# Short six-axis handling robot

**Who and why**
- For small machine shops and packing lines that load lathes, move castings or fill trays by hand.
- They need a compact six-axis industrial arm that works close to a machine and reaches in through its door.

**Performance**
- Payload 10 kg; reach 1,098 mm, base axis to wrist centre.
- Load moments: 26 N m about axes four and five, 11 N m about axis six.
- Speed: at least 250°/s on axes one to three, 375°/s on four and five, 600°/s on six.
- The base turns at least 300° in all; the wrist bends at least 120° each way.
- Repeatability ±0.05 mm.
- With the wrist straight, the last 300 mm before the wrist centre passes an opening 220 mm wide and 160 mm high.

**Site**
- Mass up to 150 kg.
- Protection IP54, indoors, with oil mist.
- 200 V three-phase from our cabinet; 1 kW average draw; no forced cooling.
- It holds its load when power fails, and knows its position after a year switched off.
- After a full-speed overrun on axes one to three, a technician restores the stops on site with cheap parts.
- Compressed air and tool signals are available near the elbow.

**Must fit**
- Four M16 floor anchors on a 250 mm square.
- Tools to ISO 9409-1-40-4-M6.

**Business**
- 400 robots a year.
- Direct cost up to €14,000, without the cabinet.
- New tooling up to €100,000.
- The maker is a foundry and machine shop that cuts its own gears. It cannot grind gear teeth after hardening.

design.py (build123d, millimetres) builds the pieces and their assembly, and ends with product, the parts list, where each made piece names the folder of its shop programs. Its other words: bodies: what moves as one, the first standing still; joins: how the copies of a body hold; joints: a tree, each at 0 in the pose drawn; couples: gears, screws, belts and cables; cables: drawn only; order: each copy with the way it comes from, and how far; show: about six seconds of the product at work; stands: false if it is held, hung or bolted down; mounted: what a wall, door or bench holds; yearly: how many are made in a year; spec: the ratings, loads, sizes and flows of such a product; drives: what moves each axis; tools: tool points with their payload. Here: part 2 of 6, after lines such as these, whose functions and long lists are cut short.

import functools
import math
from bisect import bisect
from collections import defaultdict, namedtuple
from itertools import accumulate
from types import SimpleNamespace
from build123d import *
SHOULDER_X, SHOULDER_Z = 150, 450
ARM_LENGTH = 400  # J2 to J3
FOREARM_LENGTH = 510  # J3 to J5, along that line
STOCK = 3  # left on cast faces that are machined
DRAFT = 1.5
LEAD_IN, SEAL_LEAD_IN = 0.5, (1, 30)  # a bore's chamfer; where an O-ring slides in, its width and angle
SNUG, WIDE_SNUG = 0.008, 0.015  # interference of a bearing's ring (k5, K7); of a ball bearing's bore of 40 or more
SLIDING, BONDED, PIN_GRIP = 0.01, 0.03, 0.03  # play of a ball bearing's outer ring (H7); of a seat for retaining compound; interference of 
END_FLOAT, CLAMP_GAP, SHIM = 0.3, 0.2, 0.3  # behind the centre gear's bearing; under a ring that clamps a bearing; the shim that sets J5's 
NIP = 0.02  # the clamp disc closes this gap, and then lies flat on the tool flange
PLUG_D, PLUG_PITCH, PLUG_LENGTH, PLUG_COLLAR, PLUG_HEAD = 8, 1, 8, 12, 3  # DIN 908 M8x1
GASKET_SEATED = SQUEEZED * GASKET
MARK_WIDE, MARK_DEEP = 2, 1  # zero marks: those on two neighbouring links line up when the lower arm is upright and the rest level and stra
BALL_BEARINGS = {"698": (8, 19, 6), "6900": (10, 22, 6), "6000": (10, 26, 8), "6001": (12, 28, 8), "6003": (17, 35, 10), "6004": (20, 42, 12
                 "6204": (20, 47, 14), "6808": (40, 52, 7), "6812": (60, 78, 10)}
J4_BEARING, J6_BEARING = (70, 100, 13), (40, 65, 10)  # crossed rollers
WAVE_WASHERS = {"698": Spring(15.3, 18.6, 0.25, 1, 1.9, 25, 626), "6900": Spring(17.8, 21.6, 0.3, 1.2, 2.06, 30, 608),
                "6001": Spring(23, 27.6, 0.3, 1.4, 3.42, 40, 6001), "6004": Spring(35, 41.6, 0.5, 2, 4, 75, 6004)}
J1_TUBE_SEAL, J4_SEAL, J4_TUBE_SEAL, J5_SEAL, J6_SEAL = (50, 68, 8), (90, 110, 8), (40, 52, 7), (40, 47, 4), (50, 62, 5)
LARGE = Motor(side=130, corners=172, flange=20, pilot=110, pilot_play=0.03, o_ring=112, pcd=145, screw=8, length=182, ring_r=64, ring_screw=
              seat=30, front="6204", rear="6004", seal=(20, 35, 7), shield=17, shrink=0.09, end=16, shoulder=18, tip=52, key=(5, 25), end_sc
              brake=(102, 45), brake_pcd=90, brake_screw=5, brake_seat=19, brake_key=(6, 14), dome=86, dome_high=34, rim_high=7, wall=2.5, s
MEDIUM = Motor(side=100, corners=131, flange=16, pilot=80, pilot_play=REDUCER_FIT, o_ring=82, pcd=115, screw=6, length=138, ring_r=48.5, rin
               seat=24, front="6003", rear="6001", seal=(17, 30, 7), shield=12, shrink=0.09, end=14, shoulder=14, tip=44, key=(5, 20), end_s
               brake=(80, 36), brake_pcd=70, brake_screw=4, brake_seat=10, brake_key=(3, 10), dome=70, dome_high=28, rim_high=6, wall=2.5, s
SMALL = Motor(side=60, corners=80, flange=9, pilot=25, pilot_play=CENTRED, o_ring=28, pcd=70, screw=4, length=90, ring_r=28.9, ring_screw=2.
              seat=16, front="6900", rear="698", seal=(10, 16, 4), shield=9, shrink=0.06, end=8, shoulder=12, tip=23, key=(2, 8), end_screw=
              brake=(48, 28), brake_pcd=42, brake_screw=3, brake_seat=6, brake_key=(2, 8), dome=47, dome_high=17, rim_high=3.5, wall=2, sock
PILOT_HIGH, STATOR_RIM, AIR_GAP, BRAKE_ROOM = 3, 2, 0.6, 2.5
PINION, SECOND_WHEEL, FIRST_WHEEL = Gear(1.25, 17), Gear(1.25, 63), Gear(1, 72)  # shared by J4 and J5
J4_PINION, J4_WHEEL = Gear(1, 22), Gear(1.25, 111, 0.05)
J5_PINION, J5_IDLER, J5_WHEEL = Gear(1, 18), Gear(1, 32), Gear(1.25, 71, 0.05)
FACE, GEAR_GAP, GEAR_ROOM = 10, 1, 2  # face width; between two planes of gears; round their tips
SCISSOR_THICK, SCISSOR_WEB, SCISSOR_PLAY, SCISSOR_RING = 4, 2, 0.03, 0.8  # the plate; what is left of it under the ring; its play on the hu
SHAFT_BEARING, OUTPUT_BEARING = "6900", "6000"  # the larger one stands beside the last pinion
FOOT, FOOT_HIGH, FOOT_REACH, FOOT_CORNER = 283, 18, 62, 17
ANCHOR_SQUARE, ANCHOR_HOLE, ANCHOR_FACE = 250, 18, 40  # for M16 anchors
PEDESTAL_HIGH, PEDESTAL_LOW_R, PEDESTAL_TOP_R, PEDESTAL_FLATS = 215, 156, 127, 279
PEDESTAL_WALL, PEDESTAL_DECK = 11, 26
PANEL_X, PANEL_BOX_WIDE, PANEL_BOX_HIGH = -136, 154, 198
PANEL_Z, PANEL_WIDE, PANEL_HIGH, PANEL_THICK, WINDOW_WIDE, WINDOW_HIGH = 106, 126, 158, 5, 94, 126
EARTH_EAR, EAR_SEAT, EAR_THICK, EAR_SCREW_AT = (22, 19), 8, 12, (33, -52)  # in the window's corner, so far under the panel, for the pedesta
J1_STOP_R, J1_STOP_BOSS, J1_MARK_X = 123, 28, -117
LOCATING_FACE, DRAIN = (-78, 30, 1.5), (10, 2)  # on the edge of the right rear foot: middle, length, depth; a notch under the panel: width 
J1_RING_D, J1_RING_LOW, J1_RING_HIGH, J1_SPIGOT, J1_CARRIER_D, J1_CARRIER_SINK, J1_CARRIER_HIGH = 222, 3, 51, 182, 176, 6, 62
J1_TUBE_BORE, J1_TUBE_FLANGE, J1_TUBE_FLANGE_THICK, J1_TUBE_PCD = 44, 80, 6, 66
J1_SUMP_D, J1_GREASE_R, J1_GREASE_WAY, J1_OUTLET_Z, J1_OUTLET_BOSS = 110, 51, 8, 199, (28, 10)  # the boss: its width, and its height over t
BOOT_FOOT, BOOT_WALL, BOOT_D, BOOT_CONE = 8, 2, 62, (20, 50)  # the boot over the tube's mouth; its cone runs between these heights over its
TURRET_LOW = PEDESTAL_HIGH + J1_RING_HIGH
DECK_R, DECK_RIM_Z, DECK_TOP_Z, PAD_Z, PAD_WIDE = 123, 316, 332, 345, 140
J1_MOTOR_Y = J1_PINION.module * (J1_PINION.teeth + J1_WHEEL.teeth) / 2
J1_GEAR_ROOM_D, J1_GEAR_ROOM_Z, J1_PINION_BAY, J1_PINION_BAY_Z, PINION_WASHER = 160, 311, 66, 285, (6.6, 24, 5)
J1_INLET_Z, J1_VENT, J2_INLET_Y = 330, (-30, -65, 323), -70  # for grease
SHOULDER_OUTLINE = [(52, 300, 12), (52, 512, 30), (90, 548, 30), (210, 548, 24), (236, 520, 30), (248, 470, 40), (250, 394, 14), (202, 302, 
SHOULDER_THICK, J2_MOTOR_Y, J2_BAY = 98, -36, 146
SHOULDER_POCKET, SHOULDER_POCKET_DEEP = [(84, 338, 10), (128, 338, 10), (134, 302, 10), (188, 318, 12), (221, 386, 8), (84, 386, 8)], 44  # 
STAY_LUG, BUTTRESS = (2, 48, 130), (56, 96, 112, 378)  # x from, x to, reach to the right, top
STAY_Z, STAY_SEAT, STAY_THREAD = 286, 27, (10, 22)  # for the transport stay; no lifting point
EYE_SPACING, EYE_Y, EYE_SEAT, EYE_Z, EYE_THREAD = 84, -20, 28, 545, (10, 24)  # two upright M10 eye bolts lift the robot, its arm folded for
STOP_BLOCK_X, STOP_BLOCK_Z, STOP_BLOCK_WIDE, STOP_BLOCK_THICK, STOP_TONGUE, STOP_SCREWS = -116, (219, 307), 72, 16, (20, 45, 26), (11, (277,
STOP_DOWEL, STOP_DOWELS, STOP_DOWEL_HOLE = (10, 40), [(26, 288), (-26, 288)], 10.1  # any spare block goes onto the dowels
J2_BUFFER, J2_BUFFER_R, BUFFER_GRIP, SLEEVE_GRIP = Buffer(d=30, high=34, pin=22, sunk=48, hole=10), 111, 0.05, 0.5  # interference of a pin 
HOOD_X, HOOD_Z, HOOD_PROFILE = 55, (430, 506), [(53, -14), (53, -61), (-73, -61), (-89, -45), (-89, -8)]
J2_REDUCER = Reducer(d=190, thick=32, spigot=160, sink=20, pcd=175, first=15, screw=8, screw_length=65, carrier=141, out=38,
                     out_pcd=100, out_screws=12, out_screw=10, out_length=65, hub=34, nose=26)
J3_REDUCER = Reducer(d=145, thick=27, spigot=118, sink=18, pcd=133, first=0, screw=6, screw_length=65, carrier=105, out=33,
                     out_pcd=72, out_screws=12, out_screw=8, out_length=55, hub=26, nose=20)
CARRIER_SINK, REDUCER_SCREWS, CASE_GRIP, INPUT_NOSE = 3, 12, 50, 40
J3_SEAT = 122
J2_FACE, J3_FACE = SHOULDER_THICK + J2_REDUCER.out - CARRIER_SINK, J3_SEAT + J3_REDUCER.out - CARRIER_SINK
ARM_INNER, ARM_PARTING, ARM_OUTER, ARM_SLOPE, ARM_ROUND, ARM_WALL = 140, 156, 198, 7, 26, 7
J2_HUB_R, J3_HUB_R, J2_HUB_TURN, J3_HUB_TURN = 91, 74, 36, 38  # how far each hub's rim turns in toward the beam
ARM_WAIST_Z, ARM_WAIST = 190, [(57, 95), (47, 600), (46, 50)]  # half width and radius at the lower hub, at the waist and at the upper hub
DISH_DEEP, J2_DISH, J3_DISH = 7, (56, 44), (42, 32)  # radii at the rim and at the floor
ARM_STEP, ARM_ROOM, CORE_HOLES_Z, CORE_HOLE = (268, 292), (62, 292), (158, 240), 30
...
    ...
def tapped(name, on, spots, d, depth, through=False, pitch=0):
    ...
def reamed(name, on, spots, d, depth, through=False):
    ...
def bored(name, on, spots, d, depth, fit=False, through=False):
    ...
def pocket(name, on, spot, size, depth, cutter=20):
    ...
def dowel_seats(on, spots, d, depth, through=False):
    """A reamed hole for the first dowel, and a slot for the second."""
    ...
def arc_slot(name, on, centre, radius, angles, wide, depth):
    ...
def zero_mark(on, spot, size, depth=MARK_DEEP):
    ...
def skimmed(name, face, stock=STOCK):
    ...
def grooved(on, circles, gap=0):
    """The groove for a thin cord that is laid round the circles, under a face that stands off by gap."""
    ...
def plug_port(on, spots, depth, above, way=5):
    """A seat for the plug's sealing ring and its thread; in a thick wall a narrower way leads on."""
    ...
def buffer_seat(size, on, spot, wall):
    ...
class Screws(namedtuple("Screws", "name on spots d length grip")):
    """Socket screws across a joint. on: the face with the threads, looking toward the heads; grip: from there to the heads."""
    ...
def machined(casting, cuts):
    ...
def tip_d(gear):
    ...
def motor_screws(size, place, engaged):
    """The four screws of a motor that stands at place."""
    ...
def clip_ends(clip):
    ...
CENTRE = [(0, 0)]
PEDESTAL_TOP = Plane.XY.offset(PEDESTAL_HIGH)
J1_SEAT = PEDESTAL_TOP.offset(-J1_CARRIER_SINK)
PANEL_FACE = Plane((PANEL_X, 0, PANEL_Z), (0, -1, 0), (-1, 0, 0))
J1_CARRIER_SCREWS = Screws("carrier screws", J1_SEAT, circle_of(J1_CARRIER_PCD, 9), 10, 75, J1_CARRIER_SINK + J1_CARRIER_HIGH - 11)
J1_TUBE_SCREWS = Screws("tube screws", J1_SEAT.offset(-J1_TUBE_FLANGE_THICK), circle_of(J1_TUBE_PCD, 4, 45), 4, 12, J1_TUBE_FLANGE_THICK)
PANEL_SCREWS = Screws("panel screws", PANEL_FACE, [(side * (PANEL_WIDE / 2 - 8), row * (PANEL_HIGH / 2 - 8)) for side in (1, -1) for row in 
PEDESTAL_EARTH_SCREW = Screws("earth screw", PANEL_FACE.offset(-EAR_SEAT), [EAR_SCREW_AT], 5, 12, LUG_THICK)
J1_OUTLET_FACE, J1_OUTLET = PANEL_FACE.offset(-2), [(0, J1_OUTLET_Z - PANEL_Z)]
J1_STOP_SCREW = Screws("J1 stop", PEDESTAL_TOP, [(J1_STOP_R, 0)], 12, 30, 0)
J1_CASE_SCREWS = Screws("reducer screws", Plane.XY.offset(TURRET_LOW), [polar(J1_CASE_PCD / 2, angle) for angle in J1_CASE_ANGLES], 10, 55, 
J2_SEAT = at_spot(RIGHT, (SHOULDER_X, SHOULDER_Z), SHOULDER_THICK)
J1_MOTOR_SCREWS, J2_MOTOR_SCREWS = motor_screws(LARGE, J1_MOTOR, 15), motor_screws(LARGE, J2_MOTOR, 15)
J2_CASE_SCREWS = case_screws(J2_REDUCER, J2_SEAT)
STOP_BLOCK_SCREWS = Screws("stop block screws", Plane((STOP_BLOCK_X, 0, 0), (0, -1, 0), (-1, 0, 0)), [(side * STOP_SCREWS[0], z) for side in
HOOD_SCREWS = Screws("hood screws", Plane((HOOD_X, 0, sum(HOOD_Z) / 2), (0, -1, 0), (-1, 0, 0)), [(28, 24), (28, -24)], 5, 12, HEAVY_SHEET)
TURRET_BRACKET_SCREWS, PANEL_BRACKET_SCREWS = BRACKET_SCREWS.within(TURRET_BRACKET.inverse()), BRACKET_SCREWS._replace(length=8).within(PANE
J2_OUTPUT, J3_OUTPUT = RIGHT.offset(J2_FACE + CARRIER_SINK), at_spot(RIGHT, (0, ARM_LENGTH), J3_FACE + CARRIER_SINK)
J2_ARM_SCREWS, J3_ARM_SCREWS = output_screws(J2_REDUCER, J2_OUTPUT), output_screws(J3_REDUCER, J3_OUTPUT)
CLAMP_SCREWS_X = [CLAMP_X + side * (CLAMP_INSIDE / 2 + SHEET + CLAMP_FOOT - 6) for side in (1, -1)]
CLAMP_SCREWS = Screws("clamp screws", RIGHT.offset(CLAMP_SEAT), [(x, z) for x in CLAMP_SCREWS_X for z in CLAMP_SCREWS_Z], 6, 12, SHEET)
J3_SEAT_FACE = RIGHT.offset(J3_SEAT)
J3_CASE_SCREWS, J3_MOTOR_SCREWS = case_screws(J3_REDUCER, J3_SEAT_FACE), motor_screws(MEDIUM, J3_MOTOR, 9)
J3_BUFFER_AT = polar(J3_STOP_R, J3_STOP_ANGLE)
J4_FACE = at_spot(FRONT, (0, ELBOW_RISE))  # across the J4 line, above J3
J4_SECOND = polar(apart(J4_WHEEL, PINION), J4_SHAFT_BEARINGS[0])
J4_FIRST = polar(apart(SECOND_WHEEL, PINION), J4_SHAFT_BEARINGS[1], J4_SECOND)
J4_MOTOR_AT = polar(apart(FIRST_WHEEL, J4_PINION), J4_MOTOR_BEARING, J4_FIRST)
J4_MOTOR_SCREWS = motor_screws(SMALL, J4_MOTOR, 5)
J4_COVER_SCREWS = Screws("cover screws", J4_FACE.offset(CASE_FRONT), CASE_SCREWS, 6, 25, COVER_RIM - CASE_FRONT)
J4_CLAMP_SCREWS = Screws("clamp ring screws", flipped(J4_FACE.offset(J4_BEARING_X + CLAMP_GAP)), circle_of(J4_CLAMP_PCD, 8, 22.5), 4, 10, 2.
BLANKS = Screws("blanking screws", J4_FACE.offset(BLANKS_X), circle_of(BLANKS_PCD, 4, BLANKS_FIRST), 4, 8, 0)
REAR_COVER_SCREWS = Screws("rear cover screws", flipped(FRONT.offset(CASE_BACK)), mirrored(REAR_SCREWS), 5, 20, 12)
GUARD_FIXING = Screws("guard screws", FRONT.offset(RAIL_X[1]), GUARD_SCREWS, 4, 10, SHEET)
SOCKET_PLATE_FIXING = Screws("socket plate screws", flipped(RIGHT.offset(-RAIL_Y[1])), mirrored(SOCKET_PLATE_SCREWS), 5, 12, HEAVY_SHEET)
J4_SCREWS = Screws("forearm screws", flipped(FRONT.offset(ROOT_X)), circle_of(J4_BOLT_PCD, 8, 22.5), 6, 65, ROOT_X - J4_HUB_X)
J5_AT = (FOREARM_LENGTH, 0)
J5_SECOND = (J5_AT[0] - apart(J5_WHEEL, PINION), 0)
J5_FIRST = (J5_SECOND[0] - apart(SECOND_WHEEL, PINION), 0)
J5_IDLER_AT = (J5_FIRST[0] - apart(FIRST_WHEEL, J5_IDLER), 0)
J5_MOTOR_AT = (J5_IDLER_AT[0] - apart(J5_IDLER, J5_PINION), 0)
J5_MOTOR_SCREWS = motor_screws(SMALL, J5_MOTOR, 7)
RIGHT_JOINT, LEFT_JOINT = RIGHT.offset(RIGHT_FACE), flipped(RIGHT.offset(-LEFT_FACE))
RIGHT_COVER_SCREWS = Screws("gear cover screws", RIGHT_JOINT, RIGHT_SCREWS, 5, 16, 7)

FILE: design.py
LEFT_COVER_SCREWS = Screws("cable cover screws", LEFT_JOINT, LEFT_SCREWS, 4, 12, 5)
TROUGH_CLIPS = {CABLE_CLIP: Plane((J5_CLIP_AT[0], CLIP_PAD_Y, J5_CLIP_AT[1]), (0, 0, -1), (0, 1, 0)), COUPLER_CLIP: Plane((COUPLER_AT[0], CLIP_PAD_Y, COUPLER_AT[1]), (0, 0, 1), (0, 1, 0))}
CLIP_SCREWS = [Screws("clip screw", seat, [(clip.screw, 0)], 5, 12, clip_ends(clip)) for clip, seat in TROUGH_CLIPS.items()]

J5_WHEEL_SCREWS = Screws("wheel screws", RIGHT.offset(TRUNNION_Y), either_side(J5_BOLT_PCD / 2, J5_SCREW_ANGLES), 5, 25, 16)
J5_DOWELS = either_side(J5_BOLT_PCD / 2, [J5_DOWEL_ANGLE])
TRUNNION_SCREWS = Screws("trunnion screws", flipped(RIGHT.offset(-TRUNNION_Y)), either_side(TRUNNION_PCD / 2, TRUNNION_ANGLES), 4, 20, 13.5)
J5_SEAT_Y = J5_GEARS_Y - GEAR_GAP  # the outer face of every bearing in the forearm
TRUNNION_HEAD_Y = J5_SEAT_Y + 3
SPOOL_SCREWS = Screws("spool screws", flipped(RIGHT.offset(-TRUNNION_HEAD_Y)), circle_of(SPOOL_PCD, 2), 2.5, 25, SPOOL_HIGH)
J6_MOTOR = FRONT.offset(WRIST_FRONT).location * Rot(0, 0, 90)
J6_MOTOR_SCREWS = motor_screws(SMALL, J6_MOTOR, 5)
PLATE_FIXING = Screws("plate screws", FRONT.offset(WRIST_FRONT), [(a * PLATE_SCREWS[0], b * PLATE_SCREWS[1]) for a in (1, -1) for b in (1, -1)], 5, 20, PLATE_FRONT - WRIST_FRONT)
PLATE_DOWELS = [(0, PLATE_DOWEL_Z), (0, -PLATE_DOWEL_Z)]
NOSE_SCREWS = Screws("nose screws", flipped(FRONT.offset(PLATE_FRONT)), circle_of(2 * NOSE_SCREWS_R, 8, 22.5), 4, 12, 5)
WAVE_OUT_X = J6_BEARING_X - CLAMP_DISC_THICK
WAVE_SEAT_X = WAVE_OUT_X - WAVE.cup
SPLINE_SCREWS = Screws("spline screws", flipped(FRONT.offset(WAVE_SEAT_X)), circle_of(WAVE.pcd, WAVE.screws, 15), 3, 12, WAVE.wide)
CUP_SCREWS = Screws("cup screws", flipped(FRONT.offset(J6_BEARING_X + NIP)), circle_of(WAVE.boss_pcd, WAVE.boss_screws), 5, 20, NIP + CLAMP_DISC_THICK + WAVE.boss_thick + CUP_WASHER_THICK)
CUP_DOWELS = circle_of(CUP_DOWEL_PCD, 2, 90)
NOSE_CAP_SCREWS = Screws("cap screws", FRONT.offset(NOSE_FRONT - CLAMP_GAP), circle_of(CAP_PCD, CAP_SCREWS), 3, 12, CAP_FRONT - NOSE_FRONT + CLAMP_GAP)
CLEAT_FACE = Plane((CLEAT_X, 0, -CLEAT_SEAT), (1, 0, 0), (0, 0, -1))
CLEAT_SCREWS = Screws("cleat screws", CLEAT_FACE, [(0, CLEAT_SCREWS_Y), (0, -CLEAT_SCREWS_Y)], 4, 20, 15)
SHAFT_SEAT_WIDE, OUTPUT_SEAT_WIDE = BALL_BEARINGS[SHAFT_BEARING][2], BALL_BEARINGS[OUTPUT_BEARING][2]
SPRUNG_SEAT_WIDE = SHAFT_SEAT_WIDE + WAVE_WASHERS[SHAFT_BEARING].high


def shaft_seat(on, spot, depth, bearing=SHAFT_BEARING):
    """A blind seat for an intermediate shaft's bearing, relieved under the inner ring."""
    outside = BALL_BEARINGS[bearing][1]
    return [bored("bearing seat", on, [spot], outside + SLIDING, depth, fit=True), bored("relief", on.offset(-depth), [spot], outside - 5, 0.5)]


# ======== Pedestal

PEDESTAL_ROOF = PEDESTAL_HIGH - PEDESTAL_DECK


def pedestal_shell(inset, top, radius):
    """A cone with four flats."""
    taper = (PEDESTAL_LOW_R - PEDESTAL_TOP_R) / PEDESTAL_HIGH
    low = -STOCK - inset
    with BuildPart() as shell:
        add(spun([(0, low), (PEDESTAL_LOW_R - inset - taper * low, low), (PEDESTAL_LOW_R - inset - taper * top, top), (0, top)], radius=radius))
        add(prism(Plane.XY, square_corners(PEDESTAL_FLATS, 20), low, top + 1, DRAFT, inset), mode=Mode.INTERSECT)
    return shell.part


@functools.cache
def pedestal_casting():
    edge, rear, inner = FOOT / 2, PANEL_X - 2 * STOCK - 1, PANEL_X + PEDESTAL_WALL + 3
    with BuildPart() as casting:
        add(pedestal_shell(0, PEDESTAL_HIGH + STOCK, 8))
        add(crowned(Plane.XY, box_corners(rear, 0, -PANEL_BOX_WIDE / 2 - 4, PANEL_BOX_WIDE / 2 + 4, 16), -STOCK, PANEL_BOX_HIGH, 1.2, 6))
        foot = [(FOOT_REACH, edge, 6), (FOOT_REACH - 20, FOOT_REACH, 6), (FOOT_REACH, FOOT_REACH - 20, 6), (edge, FOOT_REACH, 6), (edge, edge, FOOT_CORNER)]
        toe = crowned(Plane.XY, foot, -STOCK, FOOT_HIGH + 1, DRAFT, 3)
        with PolarLocations(0, 4):
            add(toe)
        room = pedestal_shell(PEDESTAL_WALL, PEDESTAL_ROOF, 10)
        add(room - prism(RIGHT, [(-200, -50, 1), (inner - 2, -50, 1), (inner + 5, 250, 1), (-200, 250, 1)], -150, 150), mode=Mode.SUBTRACT)
        add(rod(Plane.XY, (J1_STOP_R - 2, 0), J1_STOP_BOSS + 4, PEDESTAL_HIGH / 2, PEDESTAL_HIGH + STOCK, 1.2))
        wide, high = J1_OUTLET_BOSS
        add(crowned(Plane.XY, box_corners(PANEL_X - 2, -100, -wide / 2, wide / 2, 4), PANEL_BOX_HIGH - 7, J1_OUTLET_Z + high, DRAFT, 2))
        add(panel_window(), mode=Mode.SUBTRACT)
        right, low = WINDOW_WIDE / 2, -WINDOW_HIGH / 2
        add(prism(PANEL_FACE, box_corners(right - EARTH_EAR[0], right + 6, low - 6, low + EARTH_EAR[1], 6), 2 - EAR_SEAT, -EAR_SEAT - EAR_THICK))
        add(rod(Plane.XY, (0, 0), J1_TUBE_BORE + 4, PEDESTAL_ROOF - 1, PEDESTAL_HIGH + STOCK + 1, DRAFT), mode=Mode.SUBTRACT)
    return casting.part


def panel_window():
    return prism(PANEL_FACE, box_corners(-WINDOW_WIDE / 2, WINDOW_WIDE / 2, -WINDOW_HIGH / 2, WINDOW_HIGH / 2, 10), -45, 12)


ANCHORS = circle_of(ANCHOR_SQUARE * math.sqrt(2), 4, 45)
PEDESTAL_CUTS = [
    skimmed("foot", flipped(Plane.XY)),
    skimmed("top", PEDESTAL_TOP),
    bored("carrier seat", PEDESTAL_TOP, CENTRE, J1_CARRIER_D, J1_CARRIER_SINK, fit=True),
    bored("tube seat", J1_SEAT, CENTRE, J1_TUBE_FLANGE, J1_TUBE_FLANGE_THICK, fit=True),
    J1_CARRIER_SCREWS.threads(through=PEDESTAL_DECK - J1_CARRIER_SINK), J1_TUBE_SCREWS.threads(), J1_STOP_SCREW.threads(),
    bored("anchor faces", Plane.XY.offset(FOOT_HIGH + 2), ANCHORS, ANCHOR_FACE, 3), drilled("anchor holes", Plane.XY.offset(FOOT_HIGH), ANCHORS, ANCHOR_HOLE, FOOT_HIGH),
    pocket("panel face", PANEL_FACE.offset(10), (0, 10), (PANEL_BOX_WIDE + 24, PANEL_HIGH + 30), 10),
    PANEL_SCREWS.threads(),
    bored("earth seat", PEDESTAL_EARTH_SCREW.on.offset(3), [EAR_SCREW_AT], 20, 3), PEDESTAL_EARTH_SCREW.threads(through=EAR_THICK),
    drilled("sump outlet", J1_SEAT, [(-J1_GREASE_R, 0)], J1_GREASE_WAY, J1_SEAT.origin.Z - J1_OUTLET_Z + 3, through=False),
    *plug_port(J1_OUTLET_FACE, J1_OUTLET, -J1_GREASE_R - J1_OUTLET_FACE.origin.X - 1, 2, PLUG_D - PLUG_PITCH),
    pocket("drain", flipped(Plane.XY), (PANEL_X + 5, 0), (44, DRAIN[0]), DRAIN[1], DRAIN[0]),
    pocket("locating face", Plane.XY.offset(FOOT_HIGH + 2), (LOCATING_FACE[0], LOCATING_FACE[2] - FOOT / 2 - 10), (LOCATING_FACE[1], 20), FOOT_HIGH - 2, 12),
    *(zero_mark(PEDESTAL_TOP, (J1_MARK_X, side * (STOP_TONGUE[0] + MARK_WIDE) / 2), (10, MARK_WIDE)) for side in (1, -1)),  # the stop block's tongue stands between them
]


def make_pedestal():
    return machined(pedestal_casting(), PEDESTAL_CUTS)


# ======== Turret

def turret_rooms():
    """The J1 gear chamber, with the ways for the reducer's spigot, the cable tube and the pinion."""
    low, seat, high = TURRET_LOW - STOCK - 1, J1_SPIGOT / 2 - STOCK, PAD_Z + 12
    chamber = spun([(0, low), (seat, low), (seat, TURRET_LOW + 11), (J1_GEAR_ROOM_D / 2, TURRET_LOW + 16), (J1_GEAR_ROOM_D / 2, J1_GEAR_ROOM_Z),
                    (30, J1_GEAR_ROOM_Z), (30, high), (0, high)], radius=3)
    return chamber + rod(Plane.XY, (0, J1_MOTOR_Y), J1_PINION_BAY - 2 * STOCK, high, J1_PINION_BAY_Z + STOCK)


def shoulder_pocket():
    return crowned(RIGHT, SHOULDER_POCKET, -1, SHOULDER_POCKET_DEEP, 2, 5)


@functools.cache
def turret_casting():
    low, top, half = TURRET_LOW - STOCK, PAD_Z + 2 * STOCK, PAD_WIDE / 2 + STOCK
    pad = box_corners(-half, half, TURRET_LOW + 5, top, 10)
    with BuildPart() as casting:
        add(spun([(0, low), (DECK_R, low), (DECK_R, DECK_RIM_Z), (DECK_R - 22, DECK_RIM_Z + 6), (0, DECK_TOP_Z)], radius=5))
        flat = STOP_BLOCK_X - STOCK
        add(prism(Plane.XY, [(flat - 0.8, 0, 200), (flat + 0.4, 50, 1), (-150, 50, 1), (-150, -50, 1), (flat + 0.4, -50, 1)], low - 1, top), mode=Mode.SUBTRACT)
        motor_pad = crowned(RIGHT, pad, 0, -J1_MOTOR_Y - PAD_WIDE / 2, 1.1, 4)
        add(motor_pad - prism(FRONT, [(105, 250, 1), (200, 250, 1), (200, 335, 1), (160, 312, 1)], -100, 100))
        add(crowned(RIGHT, pad, 0, 46, 1.1, 4))
        add(crowned(RIGHT, SHOULDER_OUTLINE, 0, SHOULDER_THICK + STOCK, 1.1, 7))
        x0, x1, reach = STAY_LUG
        add(crowned(RIGHT, box_corners(x0, x1, TURRET_LOW + 1, DECK_RIM_Z + 3, 8), 70, reach, DRAFT, 4))
        fillet(casting.edges(Select.NEW).filter_by(lambda edge: edge.center().Y < -100), 3)
        x0, x1, reach, high = BUTTRESS
        add(crowned(RIGHT, [(x0, 290, 8), (x1, 290, 8), (x1, high - 26, 12), (x0 + 14, high, 8), (x0, high, 8)], 80, reach, DRAFT, 5))
        add(turret_rooms(), mode=Mode.SUBTRACT)
        add(crowned(RIGHT, square_corners(J2_BAY, 20, (SHOULDER_X, SHOULDER_Z)), -1, -J2_MOTOR_Y - STOCK, 2, 3), mode=Mode.SUBTRACT)
        add(shoulder_pocket(), mode=Mode.SUBTRACT)
        add(rod(RIGHT, (SHOULDER_X, SHOULDER_Z), LARGE.pilot - 5, SHOULDER_THICK, 20, DRAFT), mode=Mode.SUBTRACT)
        add(rod(J2_SEAT, (0, 0), J2_REDUCER.spigot - 5, STOCK + 1, STOCK - J2_REDUCER.sink - 2, DRAFT), mode=Mode.SUBTRACT)
    return casting.part


TURRET_UNDERSIDE, J1_PAD = flipped(Plane.XY.offset(TURRET_LOW)), Plane.XY.offset(PAD_Z)
J1_BEARING = BALL_BEARINGS["6812"]
STAY_FACE, STAY_AT = RIGHT.offset(STAY_LUG[2] - 1), (sum(STAY_LUG[:2]) / 2, STAY_Z)
EYE_FACE, EYES = Plane.XY.offset(EYE_Z), [(SHOULDER_X + side * EYE_SPACING / 2, EYE_Y) for side in (1, -1)]
TURRET_PORTS = [(flipped(RIGHT.offset(1 - J1_MOTOR_Y - PAD_WIDE / 2)), [(0, -J1_INLET_Z)], (PAD_WIDE - J1_PINION_BAY) / 2, 2),
                (Plane.XY.offset(J1_VENT[2]), [J1_VENT[:2]], J1_VENT[2] - J1_GEAR_ROOM_Z, 4),
                (HOOD_SCREWS.on, [(-J2_INLET_Y, SHOULDER_Z - sum(HOOD_Z) / 2)], SHOULDER_X - HOOD_X - LARGE.pilot / 2 + 1, 4)]

TURRET_CUTS = [
    skimmed("underside", TURRET_UNDERSIDE),
    bored("J1 spigot", TURRET_UNDERSIDE, CENTRE, J1_SPIGOT, 14, fit=True),
    bored("centre gear bearing", flipped(Plane.XY.offset(J1_GEAR_ROOM_Z)), CENTRE, J1_BEARING[1] + SLIDING, J1_BEARING[2] + END_FLOAT, fit=True),
    pocket("motor pad", J1_PAD.offset(8), (0, J1_MOTOR_Y + 2), (PAD_WIDE + 22, PAD_WIDE + 22), 8, 24),
    pocket("tube pad", J1_PAD.offset(8), (-22, -8), (122, 96), 8, 12),
    bored("tube way", J1_PAD, CENTRE, J1_TUBE_SEAL[1] - 4, PAD_Z - J1_GEAR_ROOM_Z - J1_BEARING[2] + 1, through=True),
    bored("seal and boot seat", J1_PAD, CENTRE, J1_TUBE_SEAL[1], BOOT_FOOT + J1_TUBE_SEAL[2], fit=True),
    bored("J1 motor pilot", J1_PAD, [(0, J1_MOTOR_Y)], LARGE.pilot, PILOT_HIGH + 1, fit=True),
    bored("pinion bay", J1_PAD, [(0, J1_MOTOR_Y)], J1_PINION_BAY, PAD_Z - J1_PINION_BAY_Z), bored("screw room", Plane.XY.offset(J1_PINION_BAY_Z), [(0, J1_MOTOR_Y)], 13, 5),
    J1_MOTOR_SCREWS.threads(), *J1_CASE_SCREWS.deep_holes(PAD_Z + 2 * STOCK - TURRET_LOW - J1_CASE_SCREWS.grip, 18),
    bored("J2 face", J2_SEAT.offset(16), CENTRE, J2_REDUCER.d + 16, 16),
    bored("buffer face", J2_SEAT.offset(STOCK + 1), [(0, -J2_BUFFER_R)], J2_BUFFER.d + 4, STOCK + 1),
    bored("J2 spigot", J2_SEAT, CENTRE, J2_REDUCER.spigot, J2_REDUCER.sink + 2, fit=True)._replace(lead_in=SEAL_LEAD_IN),
    *buffer_seat(J2_BUFFER, J2_SEAT, (0, -J2_BUFFER_R), SHOULDER_THICK - SHOULDER_POCKET_DEEP + 1),
    bored("stay seat", STAY_FACE.offset(2), [STAY_AT], STAY_SEAT, 2), tapped("stay", STAY_FACE, [STAY_AT], *STAY_THREAD),
    bored("lifting eye seats", EYE_FACE.offset(4), EYES, EYE_SEAT, 4), tapped("lifting eyes", EYE_FACE, EYES, *EYE_THREAD, through=True),
    zero_mark(EYE_FACE.offset(3), (SHOULDER_X, 10 - SHOULDER_THICK), (MARK_WIDE, 10), 3),
    pocket("J2 motor face", J2_MOTOR_SCREWS.on.offset(STOCK + 1), (0, 0), (LARGE.side + 6, LARGE.side + 6), STOCK + 1, 24),
    bored("J2 motor pilot", J2_SEAT.offset(-J2_REDUCER.sink - 2), CENTRE, LARGE.pilot, SHOULDER_THICK + J2_MOTOR_Y - J2_REDUCER.sink + 2, fit=True, through=True),
    J2_MOTOR_SCREWS.threads(), *J2_CASE_SCREWS.deep_holes(SHOULDER_THICK - CASE_GRIP + 1),
    pocket("stop block seat", STOP_BLOCK_SCREWS.on.offset(10), (0, 288), (STOP_BLOCK_WIDE + 32, 88), 10), STOP_BLOCK_SCREWS.threads(),
    reamed("stop block dowels", STOP_BLOCK_SCREWS.on, STOP_DOWELS, STOP_DOWEL[0] - PIN_GRIP, STOP_DOWEL[1] - STOP_BLOCK_THICK),
    pocket("hood seat", HOOD_SCREWS.on.offset(8), (36, -24), (56, 140), 8, 12), HOOD_SCREWS.threads(), TURRET_BRACKET_SCREWS.threads(),
    *(cut for port in TURRET_PORTS for cut in plug_port(*port)),
]


def make_turret():
    return machined(turret_casting(), TURRET_CUTS)


# ======== Lower arm

def arm_outline():
    """Two round hubs and the waisted beam between them."""
    (low, low_r), (mid, mid_r), (high, high_r) = ARM_WAIST
    j2, j3 = math.radians(J2_HUB_TURN), math.radians(J3_HUB_TURN)
    leaves, meets = J2_HUB_R * math.tan(j2 / 2), ARM_LENGTH - J3_HUB_R * math.tan(j3 / 2)
    front = [(J2_HUB_R, -J2_HUB_R, J2_HUB_R), (J2_HUB_R, leaves, J2_HUB_R), (low, leaves + (J2_HUB_R - low) / math.tan(j2), low_r), (mid, ARM_WAIST_Z, mid_r),
             (high, meets - (J3_HUB_R - high) / math.tan(j3), high_r), (J3_HUB_R, meets, J3_HUB_R), (J3_HUB_R, ARM_LENGTH + J3_HUB_R, J3_HUB_R)]
    return front + [(-x, z, radius) for x, z, radius in front[::-1]]


def arm_body(wall=0):
    """The arm's outside, or with wall the room in it."""
    low, high = ARM_STEP
    with BuildPart() as shape:
        for end, slope, radius in ((ARM_OUTER - wall, ARM_SLOPE, ARM_ROUND - wall), (ARM_INNER + wall, 3, 0 if wall else 8)):
            half = prism(RIGHT, arm_outline(), ARM_PARTING, end, slope, wall)
            add(half.fillet(radius, half.faces().sort_by(Axis.Y)[0 if end > ARM_PARTING else -1].edges()) if radius else half)
        step = [(-ARM_INNER + 1, low - wall, 1), (-J3_FACE + 1, high - wall, 4), (-J3_FACE + 1, 500, 1), (-ARM_INNER + 1, 500, 1)]
        add(prism(FRONT, moved(step, -wall), -100, 100), mode=Mode.SUBTRACT)
    return shape.part


@functools.cache
def arm_room():
    """The hollow of the beam, with the four holes that its core is held by."""
    with BuildPart() as room:
        add(arm_body(ARM_WALL))
        add(prism(RIGHT, box_corners(-100, 100, *ARM_ROOM, 1), 100, 220), mode=Mode.INTERSECT)
        add(clamp_bosses(), mode=Mode.SUBTRACT)
        add([rod(RIGHT, (0, z), CORE_HOLE - 4, 165, 120, DRAFT) for z in CORE_HOLES_Z])
        add([rod(RIGHT, (0, z), CORE_HOLE - 4, 170, 215, DRAFT) for z in ARM_PLUGS_Z])
    return room.part


def clamp_bosses():
    return [prism(RIGHT, box_corners(x - 9, x + 9, *CLAMP_FOOT_Z, 7), ARM_PARTING + 8, CLAMP_SEAT + 2, DRAFT) for x in CLAMP_SCREWS_X]


def stop_rib():
    """An arc on the arm's inner side, whose ends meet the J2 buffer. Behind the beam it stands on a web."""
    near, far, lean = J2_BUFFER_R - J2_RIB_WIDE / 2, J2_BUFFER_R + J2_RIB_WIDE / 2, 1
    wedge = lambda first, last: [(0, 0, 1), *((*polar(2 * far, 90 - angle), 1) for angle in (first, (first + last) / 2, last))]
    root, back = ARM_INNER + 3, ARM_PARTING + 3
    rib = spun([(near - lean, 0), (far + lean, 0), (far, root - J2_RIB_Y), (near, root - J2_RIB_Y)], flipped(RIGHT.offset(root)), 2) & prism(RIGHT, wedge(*J2_RIB), root, J2_RIB_Y - 1, 2)
    disc = spun([(0, ARM_INNER + 1), (far + 2 * lean, ARM_INNER + 1), (far + 3 * lean, ARM_PARTING), (far + 2.5 * lean, back), (0, back)], RIGHT)
    return [rib, *(disc & prism(RIGHT, wedge(J2_RIB[0] - 2, 0), ARM_PARTING, end, 4) for end in (ARM_INNER, back + 1))]


ARM_HUBS = [(0, 0), (0, ARM_LENGTH)]


@functools.cache
def arm_skin():
    with BuildPart() as skin:
        add(arm_body())
        add([rod(RIGHT, ARM_HUBS[0], 2 * J2_HUB_R - 3, ARM_PARTING - 4, J2_FACE - STOCK, 3), rod(RIGHT, ARM_HUBS[1], 2 * J3_HUB_R - 3, ARM_PARTING - 2, J3_FACE - STOCK, 3)])
        for hub, (rim, floor) in zip(ARM_HUBS, (J2_DISH, J3_DISH)):
            add(spun([(0, -1), (rim + 2, -1), (floor, DISH_DEEP), (0, DISH_DEEP)], flipped(at_spot(RIGHT, hub, ARM_OUTER)), 12), mode=Mode.SUBTRACT)
        add(clamp_bosses())
        x, z, wide, high = ARM_TAB
        add([crowned(RIGHT, box_corners(x - wide / 2, x + wide / 2, z - high / 2, z + high / 2, 5), ARM_PARTING, end, 4, 2) for end in (ARM_INNER + 2, ARM_PARTING + 3)])
        add(stop_rib())
    return skin.part


@functools.cache
def arm_casting():
    with BuildPart() as casting:
        add(arm_skin())
        add(arm_room(), mode=Mode.SUBTRACT)
        for hub, face, size in zip(ARM_HUBS, (J2_FACE, J3_FACE), (J2_REDUCER, J3_REDUCER)):
            add(crowned(RIGHT, square_corners(size.nose + 20, size.nose / 2 + 10, hub), face - STOCK - 1, ARM_OUTER - DISH_DEEP - 12, 3, 4), mode=Mode.SUBTRACT)  # grease chamber
    return casting.part


def core_holes(on, spots):
    return [bored("plug seats", on.offset(3), spots, CORE_HOLE + 5, 3), bored("core holes", on, spots, CORE_HOLE, ARM_WALL + 1, through=True)]


ARM_DISH, ARM_INSIDE, ARM_OUTSIDE = RIGHT.offset(ARM_OUTER - DISH_DEEP - 1), flipped(RIGHT.offset(ARM_INNER + 1)), RIGHT.offset(ARM_OUTER - 1)
J3_DOG_SEAT = at_spot(flipped(RIGHT.offset(J3_FACE)), (0, J3_STOP_R - ARM_LENGTH))
ARM_CUTS = [
    bored("J2 face", flipped(RIGHT.offset(J2_FACE - STOCK - 1)), CENTRE, 2 * J2_HUB_R - 4.5, STOCK + 1),
    bored("J2 pilot", flipped(J2_OUTPUT.offset(-CARRIER_SINK)), CENTRE, J2_REDUCER.carrier, CARRIER_SINK, fit=True),
    bored("J3 face", flipped(J3_OUTPUT.offset(-CARRIER_SINK - STOCK - 1)), CENTRE, 2 * J3_STOP_R + J3_BUFFER.d + 6, STOCK + 1),
    bored("J3 pilot", flipped(J3_OUTPUT.offset(-CARRIER_SINK)), CENTRE, J3_REDUCER.carrier, CARRIER_SINK, fit=True),
    J2_ARM_SCREWS.threads(), J3_ARM_SCREWS.threads(),
    bored("stop dog seat", J3_DOG_SEAT, CENTRE, J3_DOG.d, J3_DOG.sunk, fit=True),
    pocket("grease channel", flipped(J2_OUTPUT), (J2_GREASE_WAY_X - 20, 0), (46, 6), 3, 6),
    drilled("grease outlet", flipped(J2_OUTPUT), [(J2_GREASE_WAY_X, 0)], 5, J2_GREASE_Y - J2_FACE - CARRIER_SINK - 11, through=False),
    *core_holes(ARM_INSIDE, mirrored([(0, z) for z in CORE_HOLES_Z])), *plug_port(ARM_DISH, ARM_HUBS, 11, 2),
    bored("outlet seat", RIGHT.offset(ARM_OUTER), [(J2_GREASE_X, 0)], PLUG_COLLAR + 1, ARM_OUTER - J2_GREASE_Y),
    tapped("grease outlet", RIGHT.offset(J2_GREASE_Y), [(J2_GREASE_X, 0)], PLUG_D, 11, pitch=PLUG_PITCH),
    *core_holes(ARM_OUTSIDE, [(0, z) for z in ARM_PLUGS_Z]),
    pocket("clamp seat", RIGHT.offset(CLAMP_SEAT + 3), (CLAMP_X, sum(CLAMP_Z) / 2), (110, CLAMP_Z[1] - CLAMP_Z[0] + 8), 3), CLAMP_SCREWS.threads(),
    zero_mark(flipped(RIGHT.offset(J2_RIB_Y - 1)), (0, -J2_BUFFER_R), (MARK_WIDE, J2_RIB_WIDE + 4), MARK_DEEP + 1),
    zero_mark(flipped(RIGHT.offset(J3_FACE)), (2 - J3_HUB_R, -ARM_LENGTH), (6, MARK_WIDE)),
]


def make_lower_arm():
    return machined(arm_casting(), ARM_CUTS)


# ======== Elbow housing and its covers

def room_d(gear):
    return math.ceil(tip_d(gear) + 2 * GEAR_ROOM)


J4_JOINT, J4_BACK = J4_FACE.offset(CASE_FRONT), flipped(J4_FACE.offset(CASE_BACK))
J4_NEAR_ROOM, J4_FAR_ROOM = FACE + 2.5, 2 * FACE + 3.5  # depths of the two planes of gears
J4_WHEEL_ROOM = J4_NEAR_ROOM + SCISSOR_THICK
J4_CORD = [(spot, room_d(gear) / 2 + 3) for spot, gear in (((0, 0), J4_WHEEL), (J4_FIRST, FIRST_WHEEL), (J4_SECOND, SECOND_WHEEL))]
J3_PORT = flipped(FRONT.offset(J3_INLET[0])), mirrored([J3_INLET[1:]])


@functools.cache
def elbow_casting():
    (y0, z0), (y1, z1) = WEB_SLOPE
    with BuildPart() as casting:
        add(prism(RIGHT, WEB_OUTLINE, -WEB_Y[1], -WEB_Y[0], DRAFT))
        add(prism(FRONT, [(y0 - 8, z0 - 8.5, 1), (2 * y1 - y0, 2 * z1 - z0, 1), (y0 - 30, 2 * z1 - z0, 1)], -100, 150), mode=Mode.SUBTRACT)
        fillet([edge for face in casting.faces() if face.normal_at().Y < -0.5 for edge in face.edges()], 3)
        add(rod(RIGHT, (0, 0), 2 * ELBOW_HUB_R + 2, -J3_MOTOR_Y - STOCK, J3_SEAT + STOCK, 1.2))
        add(rod(RIGHT, J3_BUFFER_AT, J3_BUFFER.d + 16, 100, J3_SEAT + STOCK, 3))
        add(crowned(FRONT, BRIDGE_OUTLINE, *BRIDGE_X[::-1], 0, 2.5))
        add(prism(FRONT, box_corners(RAIL_Y[0], RAIL_Y[1] + STOCK, *RAIL_Z, 4), RAIL_X[0], RAIL_X[1] + 2))
        case = prism(J4_FACE, CASE_OUTLINE, CASE_FRONT + STOCK, CASE_BACK - STOCK, DRAFT)
        add(case - prism(RIGHT, [(60, 266, 1), (104, 292, 1), (60, 310, 1)], -120, 120))
        add(prism(FRONT, box_corners(REAR_Y[0] - 1, REAR_Y[1], REAR_OUTLINE[0][1] - 6, REAR_OUTLINE[1][1] + 1, 5), CASE_BACK - STOCK, CASE_BACK + 7))  # the rear cover's seat
        add(rod(RIGHT, (0, 0), MEDIUM.pilot - 5, J3_SEAT, 50, DRAFT), mode=Mode.SUBTRACT)
        add(rod(J3_SEAT_FACE, (0, 0), J3_REDUCER.spigot - 5, STOCK + 1, STOCK - J3_REDUCER.sink - 2, DRAFT), mode=Mode.SUBTRACT)
        add(elbow_rooms(), mode=Mode.SUBTRACT)
    return casting.part


def elbow_rooms():
    """The gear chambers as they are cored."""
    return [rod(J4_JOINT, spot, d - 2 * STOCK, STOCK + 1, STOCK - depth, 2) for spot, d, depth in
            (((0, 0), room_d(J4_WHEEL), J4_WHEEL_ROOM), (J4_SECOND, room_d(SECOND_WHEEL), J4_FAR_ROOM), ((0, 0), J4_PILOT, 45))]


ELBOW_CUTS = [
    skimmed("J3 face", J3_SEAT_FACE),
    bored("J3 spigot", J3_SEAT_FACE, CENTRE, J3_REDUCER.spigot, J3_REDUCER.sink + 2, fit=True)._replace(lead_in=SEAL_LEAD_IN),
    bored("J3 motor pilot", J3_SEAT_FACE.offset(-J3_REDUCER.sink - 2), CENTRE, MEDIUM.pilot, J3_SEAT + J3_MOTOR_Y - J3_REDUCER.sink + 2, fit=True, through=True),
    *buffer_seat(J3_BUFFER, J3_SEAT_FACE, J3_BUFFER_AT, J3_SEAT + WEB_Y[1] + 1),
    *(tapped("web thread", RIGHT.offset(-WEB_Y[0]), [spot], d, depth) for spot, d, depth in WEB_THREADS),
    zero_mark(J3_SEAT_FACE, (-ELBOW_HUB_R, 0), (6, MARK_WIDE)),
    pocket("J3 motor face", J3_MOTOR_SCREWS.on.offset(STOCK + 1), (0, 0), (MEDIUM.side + 10, MEDIUM.side + 10), STOCK + 1), J3_MOTOR_SCREWS.threads(),
    *J3_CASE_SCREWS.deep_holes(J3_SEAT + J3_MOTOR_Y + STOCK + 1 - CASE_GRIP),
    pocket("rail end", SOCKET_PLATE_FIXING.on.offset(STOCK + 1), (105, -82), (44, 44), STOCK + 1, 12), SOCKET_PLATE_FIXING.threads(),
    pocket("rail face", GUARD_FIXING.on.offset(STOCK), (26, 78), (220, 50), STOCK),
    pocket("joint face", J4_JOINT.offset(STOCK + 1), (40, 4), (280, 202), STOCK + 1),
    bored("J4 wheel room", J4_JOINT, CENTRE, room_d(J4_WHEEL), J4_WHEEL_ROOM),
    bored("first wheel room", J4_JOINT, [J4_FIRST], room_d(FIRST_WHEEL), J4_NEAR_ROOM),
    bored("second wheel room", J4_JOINT, [J4_SECOND], room_d(SECOND_WHEEL), J4_FAR_ROOM),
    bored("pinion rooms", J4_JOINT, [J4_FIRST, J4_MOTOR_AT], room_d(J4_PINION) + 4, J4_FAR_ROOM),
    bored("screw room", J4_JOINT, CENTRE, J4_BOLT_PCD + 14, J4_WHEEL_ROOM + 7),
    bored("tube way", J4_JOINT, CENTRE, J4_PILOT, CASE_FRONT - CASE_BACK, through=True),
    *shaft_seat(J4_JOINT.offset(-J4_FAR_ROOM), J4_SECOND, SPRUNG_SEAT_WIDE - 0.5), *shaft_seat(J4_JOINT.offset(-J4_FAR_ROOM), J4_FIRST, SHAFT_SEAT_WIDE - 0.5),
    bored("J4 motor pilot", J4_JOINT.offset(-J4_FAR_ROOM), [J4_MOTOR_AT], SMALL.pilot, CASE_FRONT - CASE_BACK - J4_FAR_ROOM, fit=True, through=True),
    J4_COVER_SCREWS.threads(), reamed("dowels", J4_JOINT, CASE_DOWELS, 6, 9), grooved(J4_JOINT, J4_CORD), GUARD_FIXING.threads(),
    pocket("back face", J4_BACK.offset(STOCK + 1), (40, -8), (280, 192), STOCK + 1),
    pocket("J4 motor face", J4_BACK.offset(STOCK + 1), (J4_MOTOR_AT[0] + 42, -J4_MOTOR_AT[1] + 10), (154, 70), STOCK + 1, 12),
    bored("tube seal", J4_BACK, CENTRE, *J4_TUBE_SEAL[1:], fit=True), J4_MOTOR_SCREWS.threads(), REAR_COVER_SCREWS.threads(),
    *plug_port(*J3_PORT, 39, 6),
]


def make_elbow_housing():
    return machined(elbow_casting(), ELBOW_CUTS)


@functools.cache
def j4_cover_casting():
    low, high = COVER_BOSS_R
    with BuildPart() as casting:
        add(prism(J4_FACE, CASE_OUTLINE, CASE_FRONT - STOCK, COVER_RIM + 2, DRAFT))
        add(prism(J4_FACE, CASE_OUTLINE, COVER_RIM + 2, COVER_FRONT, 35, (COVER_RIM + 2 - CASE_FRONT + STOCK) * math.tan(math.radians(DRAFT))))
        fillet(casting.faces().sort_by(Axis.X)[-1].edges(), 5)
        add(spun([(0, COVER_RIM), (low, COVER_RIM), (low - 1, COVER_FRONT + 1), (high, COVER_BOSS + 2), (0, COVER_BOSS + 2)], J4_FACE))
        add(rod(J4_FACE, (0, 0), J4_SEAL[0] - 2, CASE_FRONT - STOCK - 1, COVER_BOSS + STOCK, DRAFT), mode=Mode.SUBTRACT)
    return casting.part


J4_COVER_BACK, J4_COVER_NOSE = flipped(J4_JOINT), J4_FACE.offset(COVER_BOSS)
J4_COVER_CUTS = [
    skimmed("joint face", J4_COVER_BACK),
    bored("clamp ring room", J4_COVER_BACK, CENTRE, J4_CLAMP_D + 1, J4_BEARING_X + CLAMP_GAP - CASE_FRONT),
    bored("main bearing", J4_CLAMP_SCREWS.on, CENTRE, J4_BEARING[1] - SNUG, J4_BEARING[2] - CLAMP_GAP, fit=True),
    bored("spindle way", J4_COVER_BACK, CENTRE, J4_SEAL[0] + 3, COVER_BOSS - CASE_FRONT, through=True),
    *shaft_seat(J4_COVER_BACK, mirrored([J4_SECOND])[0], OUTPUT_SEAT_WIDE, OUTPUT_BEARING), *shaft_seat(J4_COVER_BACK, mirrored([J4_FIRST])[0], SPRUNG_SEAT_WIDE),
    J4_CLAMP_SCREWS.threads(), *dowel_seats(J4_COVER_BACK, mirrored(CASE_DOWELS), 6, 9),
    skimmed("boss", J4_COVER_NOSE, 2), bored("seal", J4_COVER_NOSE, CENTRE, *J4_SEAL[1:], fit=True),
    BLANKS.holes(sunk=COVER_BOSS - BLANKS_X)[0], BLANKS.threads(), zero_mark(J4_COVER_NOSE, (0, COVER_BOSS_R[1] + 1), (MARK_WIDE, 6)),
    *J4_COVER_SCREWS.holes(sunk=COVER_BOSS - COVER_RIM), *plug_port(J4_FACE.offset(COVER_FRONT - 1), J4_PLUGS, COVER_FRONT - 1 - CASE_FRONT, COVER_BOSS - COVER_FRONT + 1),
]


def make_j4_cover():
    return machined(j4_cover_casting(), J4_COVER_CUTS)


def rear_shell(inset):
    low, high = REAR_OUTLINE[0][1] - 20, REAR_OUTLINE[1][1] + 20
    with BuildPart() as shell:
        add(prism(RIGHT, REAR_OUTLINE, -100, 100, inset=inset))
        add(prism(FRONT, box_corners(*REAR_Y, low, high, 4), CASE_BACK + 2 + inset, -10, DRAFT, inset), mode=Mode.INTERSECT)
        if not inset:
            fillet([edge for face in shell.faces() if abs(face.normal_at().Y) > 0.9 for edge in face.edges() if edge.center().X < CASE_BACK], 6)
    return shell.part


@functools.cache
def rear_cover_casting():
    with BuildPart() as casting:
        add(rear_shell(0))
        corner = prism(FRONT, moved(square_corners(32, 8, REAR_SCREWS[2]), 5, -5), 0, CASE_BACK + 10, DRAFT)
        ribs = [prism(FRONT, window((2 * REAR_BOSS, REAR_BOSS), (y + math.copysign(REAR_BOSS / 2, y), z), 8), 0, CASE_BACK + 10, DRAFT) for y, z in REAR_SCREWS if (y, z) != REAR_SCREWS[2]]
        add(rear_shell(REAR_WALL) - [corner, *ribs], mode=Mode.SUBTRACT)
    return casting.part


def cable_slot(name, on, spot, d):
    """Round at the spot, and open to the joint face, so that the cover goes over the finished harness."""
    long = CASE_BACK + 2 - spot[0] + d
    return pocket(name, on, (spot[0] + (long - d) / 2, spot[1]), (long, d), 9, d)


REAR_COVER_CUTS = [
    skimmed("joint face", FRONT.offset(CASE_BACK - GASKET_SEATED)), *REAR_COVER_SCREWS.holes(sunk=64),
    cable_slot("sleeve entry", RIGHT.offset(-REAR_Y[0] + 1), SLEEVE_ENTRY, CLAMP_INSIDE),
    cable_slot("branch exit", flipped(RIGHT.offset(-REAR_Y[1] - 1)), mirrored([BRANCH_EXIT])[0], BRANCH_D),
]


def make_rear_cover():
    return machined(rear_cover_casting(), REAR_COVER_CUTS)


# ======== Forearm and its covers

FOREARM_LOFT = Plane((0, 0, 0), (1, 0, 0), (0, 1, 0))
FOREARM_SECTIONS = [(x, half, -right, left, *n) for x, half, right, left, *n in FOREARM_ROWS]


@functools.cache
def forearm_skin():
    with BuildPart() as skin:
        add(body(FOREARM_SECTIONS, FOREARM_LOFT, 0))
        add(prism(RIGHT, RIGHT_OUTLINE, RIGHT_FACE + 2, FORK, 3))
        add(prism(RIGHT, RIGHT_OUTLINE, FORK, 20, 3, (RIGHT_FACE + 2 - FORK) * math.tan(math.radians(3))) & rod(FRONT, (0, 0), 300, ROOT_X, CROTCH_X))
        add(prism(RIGHT, LEFT_OUTLINE, -LEFT_FACE - 2, -FORK))
        add(prism(RIGHT, box_corners(LEFT_OUTLINE[0][0], CROTCH_X, LEFT_OUTLINE[0][1], LEFT_OUTLINE[2][1], LEFT_OUTLINE[0][2]), -FORK, -20))
    return skin.part


@functools.cache
def forearm_room():
    """The hollow neck and motor bay, open to the left, and the cable trough in the left tine."""
    half = LEFT_OUTLINE[2][1] - LEFT_RIM
    with BuildPart() as room:
        add(body(FOREARM_SECTIONS, FOREARM_LOFT, 0, FOREARM_WALL + 1, (ROOT_X + ROOT_WALL, CROTCH_X - FOREARM_WALL - 1)))
        add(prism(RIGHT, RIGHT_OUTLINE, J5_MOTOR_Y - 2, 80), mode=Mode.SUBTRACT)
        add(prism(RIGHT, LEFT_OUTLINE, -FORK + 6, -80), mode=Mode.SUBTRACT)
        add(prism(RIGHT, box_corners(*BAY_X, -half, half, 6), 20, -LEFT_FLOOR - 1))
        add(prism(RIGHT, LEFT_OUTLINE, -LEFT_FLOOR, -LEFT_FACE - 4, inset=LEFT_RIM) - rod(RIGHT, J5_AT, 59, -J5_GEARS_Y + 1, 0))
        add(rod(FRONT, (0, 0), J4_TUBE_SEAT, ROOT_X - STOCK - 2, ROOT_X + ROOT_WALL + 2))
    return room.part

@functools.cache
def forearm_casting():
    with BuildPart() as casting:
        add(forearm_skin())
        add(forearm_room(), mode=Mode.SUBTRACT)
        add(crowned(RIGHT, RIGHT_ROOM, RIGHT_FACE + 3, RIGHT_FLOOR, 3, 2), mode=Mode.SUBTRACT)
        add(rod(RIGHT, J5_AT, room_d(J5_WHEEL) - 4, RIGHT_FACE + 3, J5_GEARS_Y + 1, 3), mode=Mode.SUBTRACT)
        tines = [prism(RIGHT, RIGHT_OUTLINE, FORK, FORK - FORK_STOCK, inset=2), prism(RIGHT, LEFT_OUTLINE, -FORK, FORK_STOCK - FORK)]
        add([stock & rod(FRONT, (0, 0), 300, FORK_FACED_X, 2 * FOREARM_LENGTH) for stock in tines])
        add(prism(RIGHT, box_corners(*CLIP_PAD, 4), 1 - LEFT_FLOOR, -CLIP_PAD_Y - 2))
    return casting.part


J5_BEARING = BALL_BEARINGS["6808"]
J5_SHAFTS = [J5_SECOND, J5_FIRST, J5_IDLER_AT]
ROOT_FACE, GEAR_FLOOR = flipped(FRONT.offset(ROOT_X)), RIGHT.offset(RIGHT_FLOOR)
SEAT_PROUD, TINE_TOP = J5_SEAT_Y - RIGHT_FLOOR, max(z for _, z, _ in RIGHT_OUTLINE) + 2


def trunnion_seats(on, deep):
    return [bored("trunnion bearing", on, [J5_AT], J5_BEARING[1] + SLIDING, deep, fit=True),
            bored("trunnion seal", on.offset(-deep), [J5_AT], J5_SEAL[1], J5_SEAT_Y - deep - FORK + FORK_STOCK + 1, fit=True, through=True)]


FOREARM_CUTS = [
    skimmed("gear cover face", RIGHT_JOINT, 2),
    bored("J5 wheel room", RIGHT_JOINT, [J5_AT], room_d(J5_WHEEL), RIGHT_FACE - J5_SEAT_Y + 0.5),
    bored("pinion room", RIGHT_JOINT, [J5_SECOND], BALL_BEARINGS[OUTPUT_BEARING][1] + 10, RIGHT_FACE - RIGHT_FLOOR),
    arc_slot("stop groove", RIGHT.offset(J5_SEAT_Y), J5_AT, J5_STOP_R, (-J5_RANGE, J5_RANGE), J5_STOP_WAY, J5_SEAT_Y - J5_STOP_FLOOR),
    *trunnion_seats(RIGHT.offset(J5_SEAT_Y), J5_BEARING[2]), *shaft_seat(GEAR_FLOOR, J5_SECOND, OUTPUT_SEAT_WIDE - SEAT_PROUD, OUTPUT_BEARING),
    *shaft_seat(GEAR_FLOOR, J5_FIRST, SPRUNG_SEAT_WIDE - SEAT_PROUD), *shaft_seat(GEAR_FLOOR, J5_IDLER_AT, SHAFT_SEAT_WIDE - SEAT_PROUD),
    bored("J5 motor pilot", GEAR_FLOOR, [J5_MOTOR_AT], SMALL.pilot, RIGHT_FLOOR - J5_MOTOR_Y + 2, fit=True, through=True),
    tapped("motor screws", RIGHT_JOINT, circle_of(SMALL.pcd, 4, 45, J5_MOTOR_AT), SMALL.screw, RIGHT_FACE - J5_MOTOR_Y + 2, through=True),
    RIGHT_COVER_SCREWS.threads(), reamed("dowels", RIGHT_JOINT, RIGHT_DOWELS, 5, 7),
    skimmed("cable cover face", LEFT_JOINT, 2), *trunnion_seats(flipped(RIGHT.offset(-J5_SEAT_Y)), J5_BEARING[2] + SHIM), LEFT_COVER_SCREWS.threads(),
    pocket("J5 motor face", J5_MOTOR_SCREWS.on.offset(3), (0, 0), (SMALL.side + 8, SMALL.side + 3), 3, 24),
    pocket("clip seat", flipped(RIGHT.offset(-CLIP_PAD_Y - 3)), (sum(CLIP_PAD[:2]) / 2, 0), (CLIP_PAD[1] - CLIP_PAD[0] + 8, 2 * CLIP_PAD[3] + 8), 3, 10),
    *(screw.threads(through=CLIP_PAD_Y - FORK + FORK_STOCK) for screw in CLIP_SCREWS),
    zero_mark(LEFT_JOINT, (FOREARM_LENGTH, -LEFT_OUTLINE[2][1]), (MARK_WIDE, 6)),
    skimmed("root face", ROOT_FACE), bored("spindle pilot", ROOT_FACE, CENTRE, J4_PILOT, 4, fit=True),
    J4_SCREWS.threads(), reamed("dowel", ROOT_FACE, [(J4_DOWEL_R, 0)], 6, 9), zero_mark(ROOT_FACE, (0, 2 - FOREARM_ROWS[0][1]), (MARK_WIDE, 8)),
    *(pocket("fork faces", side.offset(TINE_TOP), (FORK_FACED_X + 87, 0), (200, 2 * FORK), TINE_TOP + 0.5, 24) for side in (Plane.XY, flipped(Plane.XY))),
]


def make_forearm():
    return machined(forearm_casting(), FOREARM_CUTS)


RIGHT_COVER_FACE = RIGHT_FACE + GASKET_SEATED
J5_FAR_SEAT = J5_GEARS_Y + 2 * (FACE + GEAR_GAP)  # the inner face of the bearings in the cover


def cover_room(corners, joint, floor, draft, inset):
    room = prism(RIGHT, corners, joint, floor, draft, inset)
    return room.fillet(2.5, room.faces().sort_by(Axis.Y)[0 if floor > 0 else -1].edges())


def gear_cover_room():
    return cover_room(RIGHT_OUTLINE, RIGHT_FACE - 2, RIGHT_COVER_ROOM, 5, 15)


def cable_cover_room():
    return cover_room(LEFT_OUTLINE, -LEFT_FACE + 2, -LEFT_COVER_TOP + LEFT_COVER_WALL, DRAFT, LEFT_RIM + 1)


@functools.cache
def gear_cover_casting():
    slope = math.degrees(math.atan2(RIGHT_COVER_INSET, RIGHT_COVER_TOP - RIGHT_COVER_RIM))
    lean = (RIGHT_COVER_RIM - RIGHT_FACE + 2) * math.tan(math.radians(DRAFT))
    with BuildPart() as casting:
        add(prism(RIGHT, RIGHT_OUTLINE, RIGHT_FACE - 2, RIGHT_COVER_RIM, DRAFT))
        add(prism(RIGHT, RIGHT_OUTLINE, RIGHT_COVER_RIM, RIGHT_COVER_TOP, slope, lean))
        fillet(casting.faces().sort_by(Axis.Y)[0].edges(), 8)
        bosses = [*((spot, 34, J5_FAR_SEAT - 2) for spot in J5_SHAFTS[:2]), (J5_IDLER_AT, 34, RIGHT_FACE - 4), *((spot, 22, J5_FAR_SEAT - 1) for spot in J5_PLUGS),
                  *((spot, 20, RIGHT_FACE - 4) for spot in RIGHT_SCREWS[-2:])]
        add(gear_cover_room() - [rod(RIGHT, spot, d, RIGHT_COVER_TOP, top, 3) for spot, d, top in bosses], mode=Mode.SUBTRACT)
    return casting.part


GEAR_COVER_BACK = flipped(RIGHT.offset(RIGHT_COVER_FACE))
GEAR_COVER_CUTS = [
    skimmed("joint face", GEAR_COVER_BACK),
    bored("J5 wheel room", GEAR_COVER_BACK, [J5_AT], room_d(J5_WHEEL), SCISSOR_THICK + GEAR_GAP), bored("idler room", GEAR_COVER_BACK, [J5_IDLER_AT], room_d(J5_IDLER), GEAR_GAP),
    bored("second wheel room", GEAR_COVER_BACK, [J5_SECOND], room_d(SECOND_WHEEL), J5_FAR_SEAT - RIGHT_COVER_FACE),
    bored("boss face", GEAR_COVER_BACK, [J5_FIRST], 38, J5_FAR_SEAT - RIGHT_COVER_FACE),
    *(cut for spot, depth in zip(J5_SHAFTS, (SPRUNG_SEAT_WIDE, SHAFT_SEAT_WIDE)) for cut in shaft_seat(flipped(RIGHT.offset(J5_FAR_SEAT)), spot, depth)),
    *shaft_seat(GEAR_COVER_BACK.offset(-GEAR_GAP), J5_IDLER_AT, J5_GEARS_Y + FACE + SPRUNG_SEAT_WIDE - RIGHT_COVER_FACE),
    *dowel_seats(GEAR_COVER_BACK, mirrored(RIGHT_DOWELS), 5, 6),
    *RIGHT_COVER_SCREWS.holes(sunk=RIGHT_COVER_TOP - RIGHT_FACE - RIGHT_COVER_SCREWS.grip), *plug_port(RIGHT.offset(RIGHT_COVER_TOP - 1), J5_PLUGS, 10, 2),
]


def make_gear_cover():
    return machined(gear_cover_casting(), GEAR_COVER_CUTS)
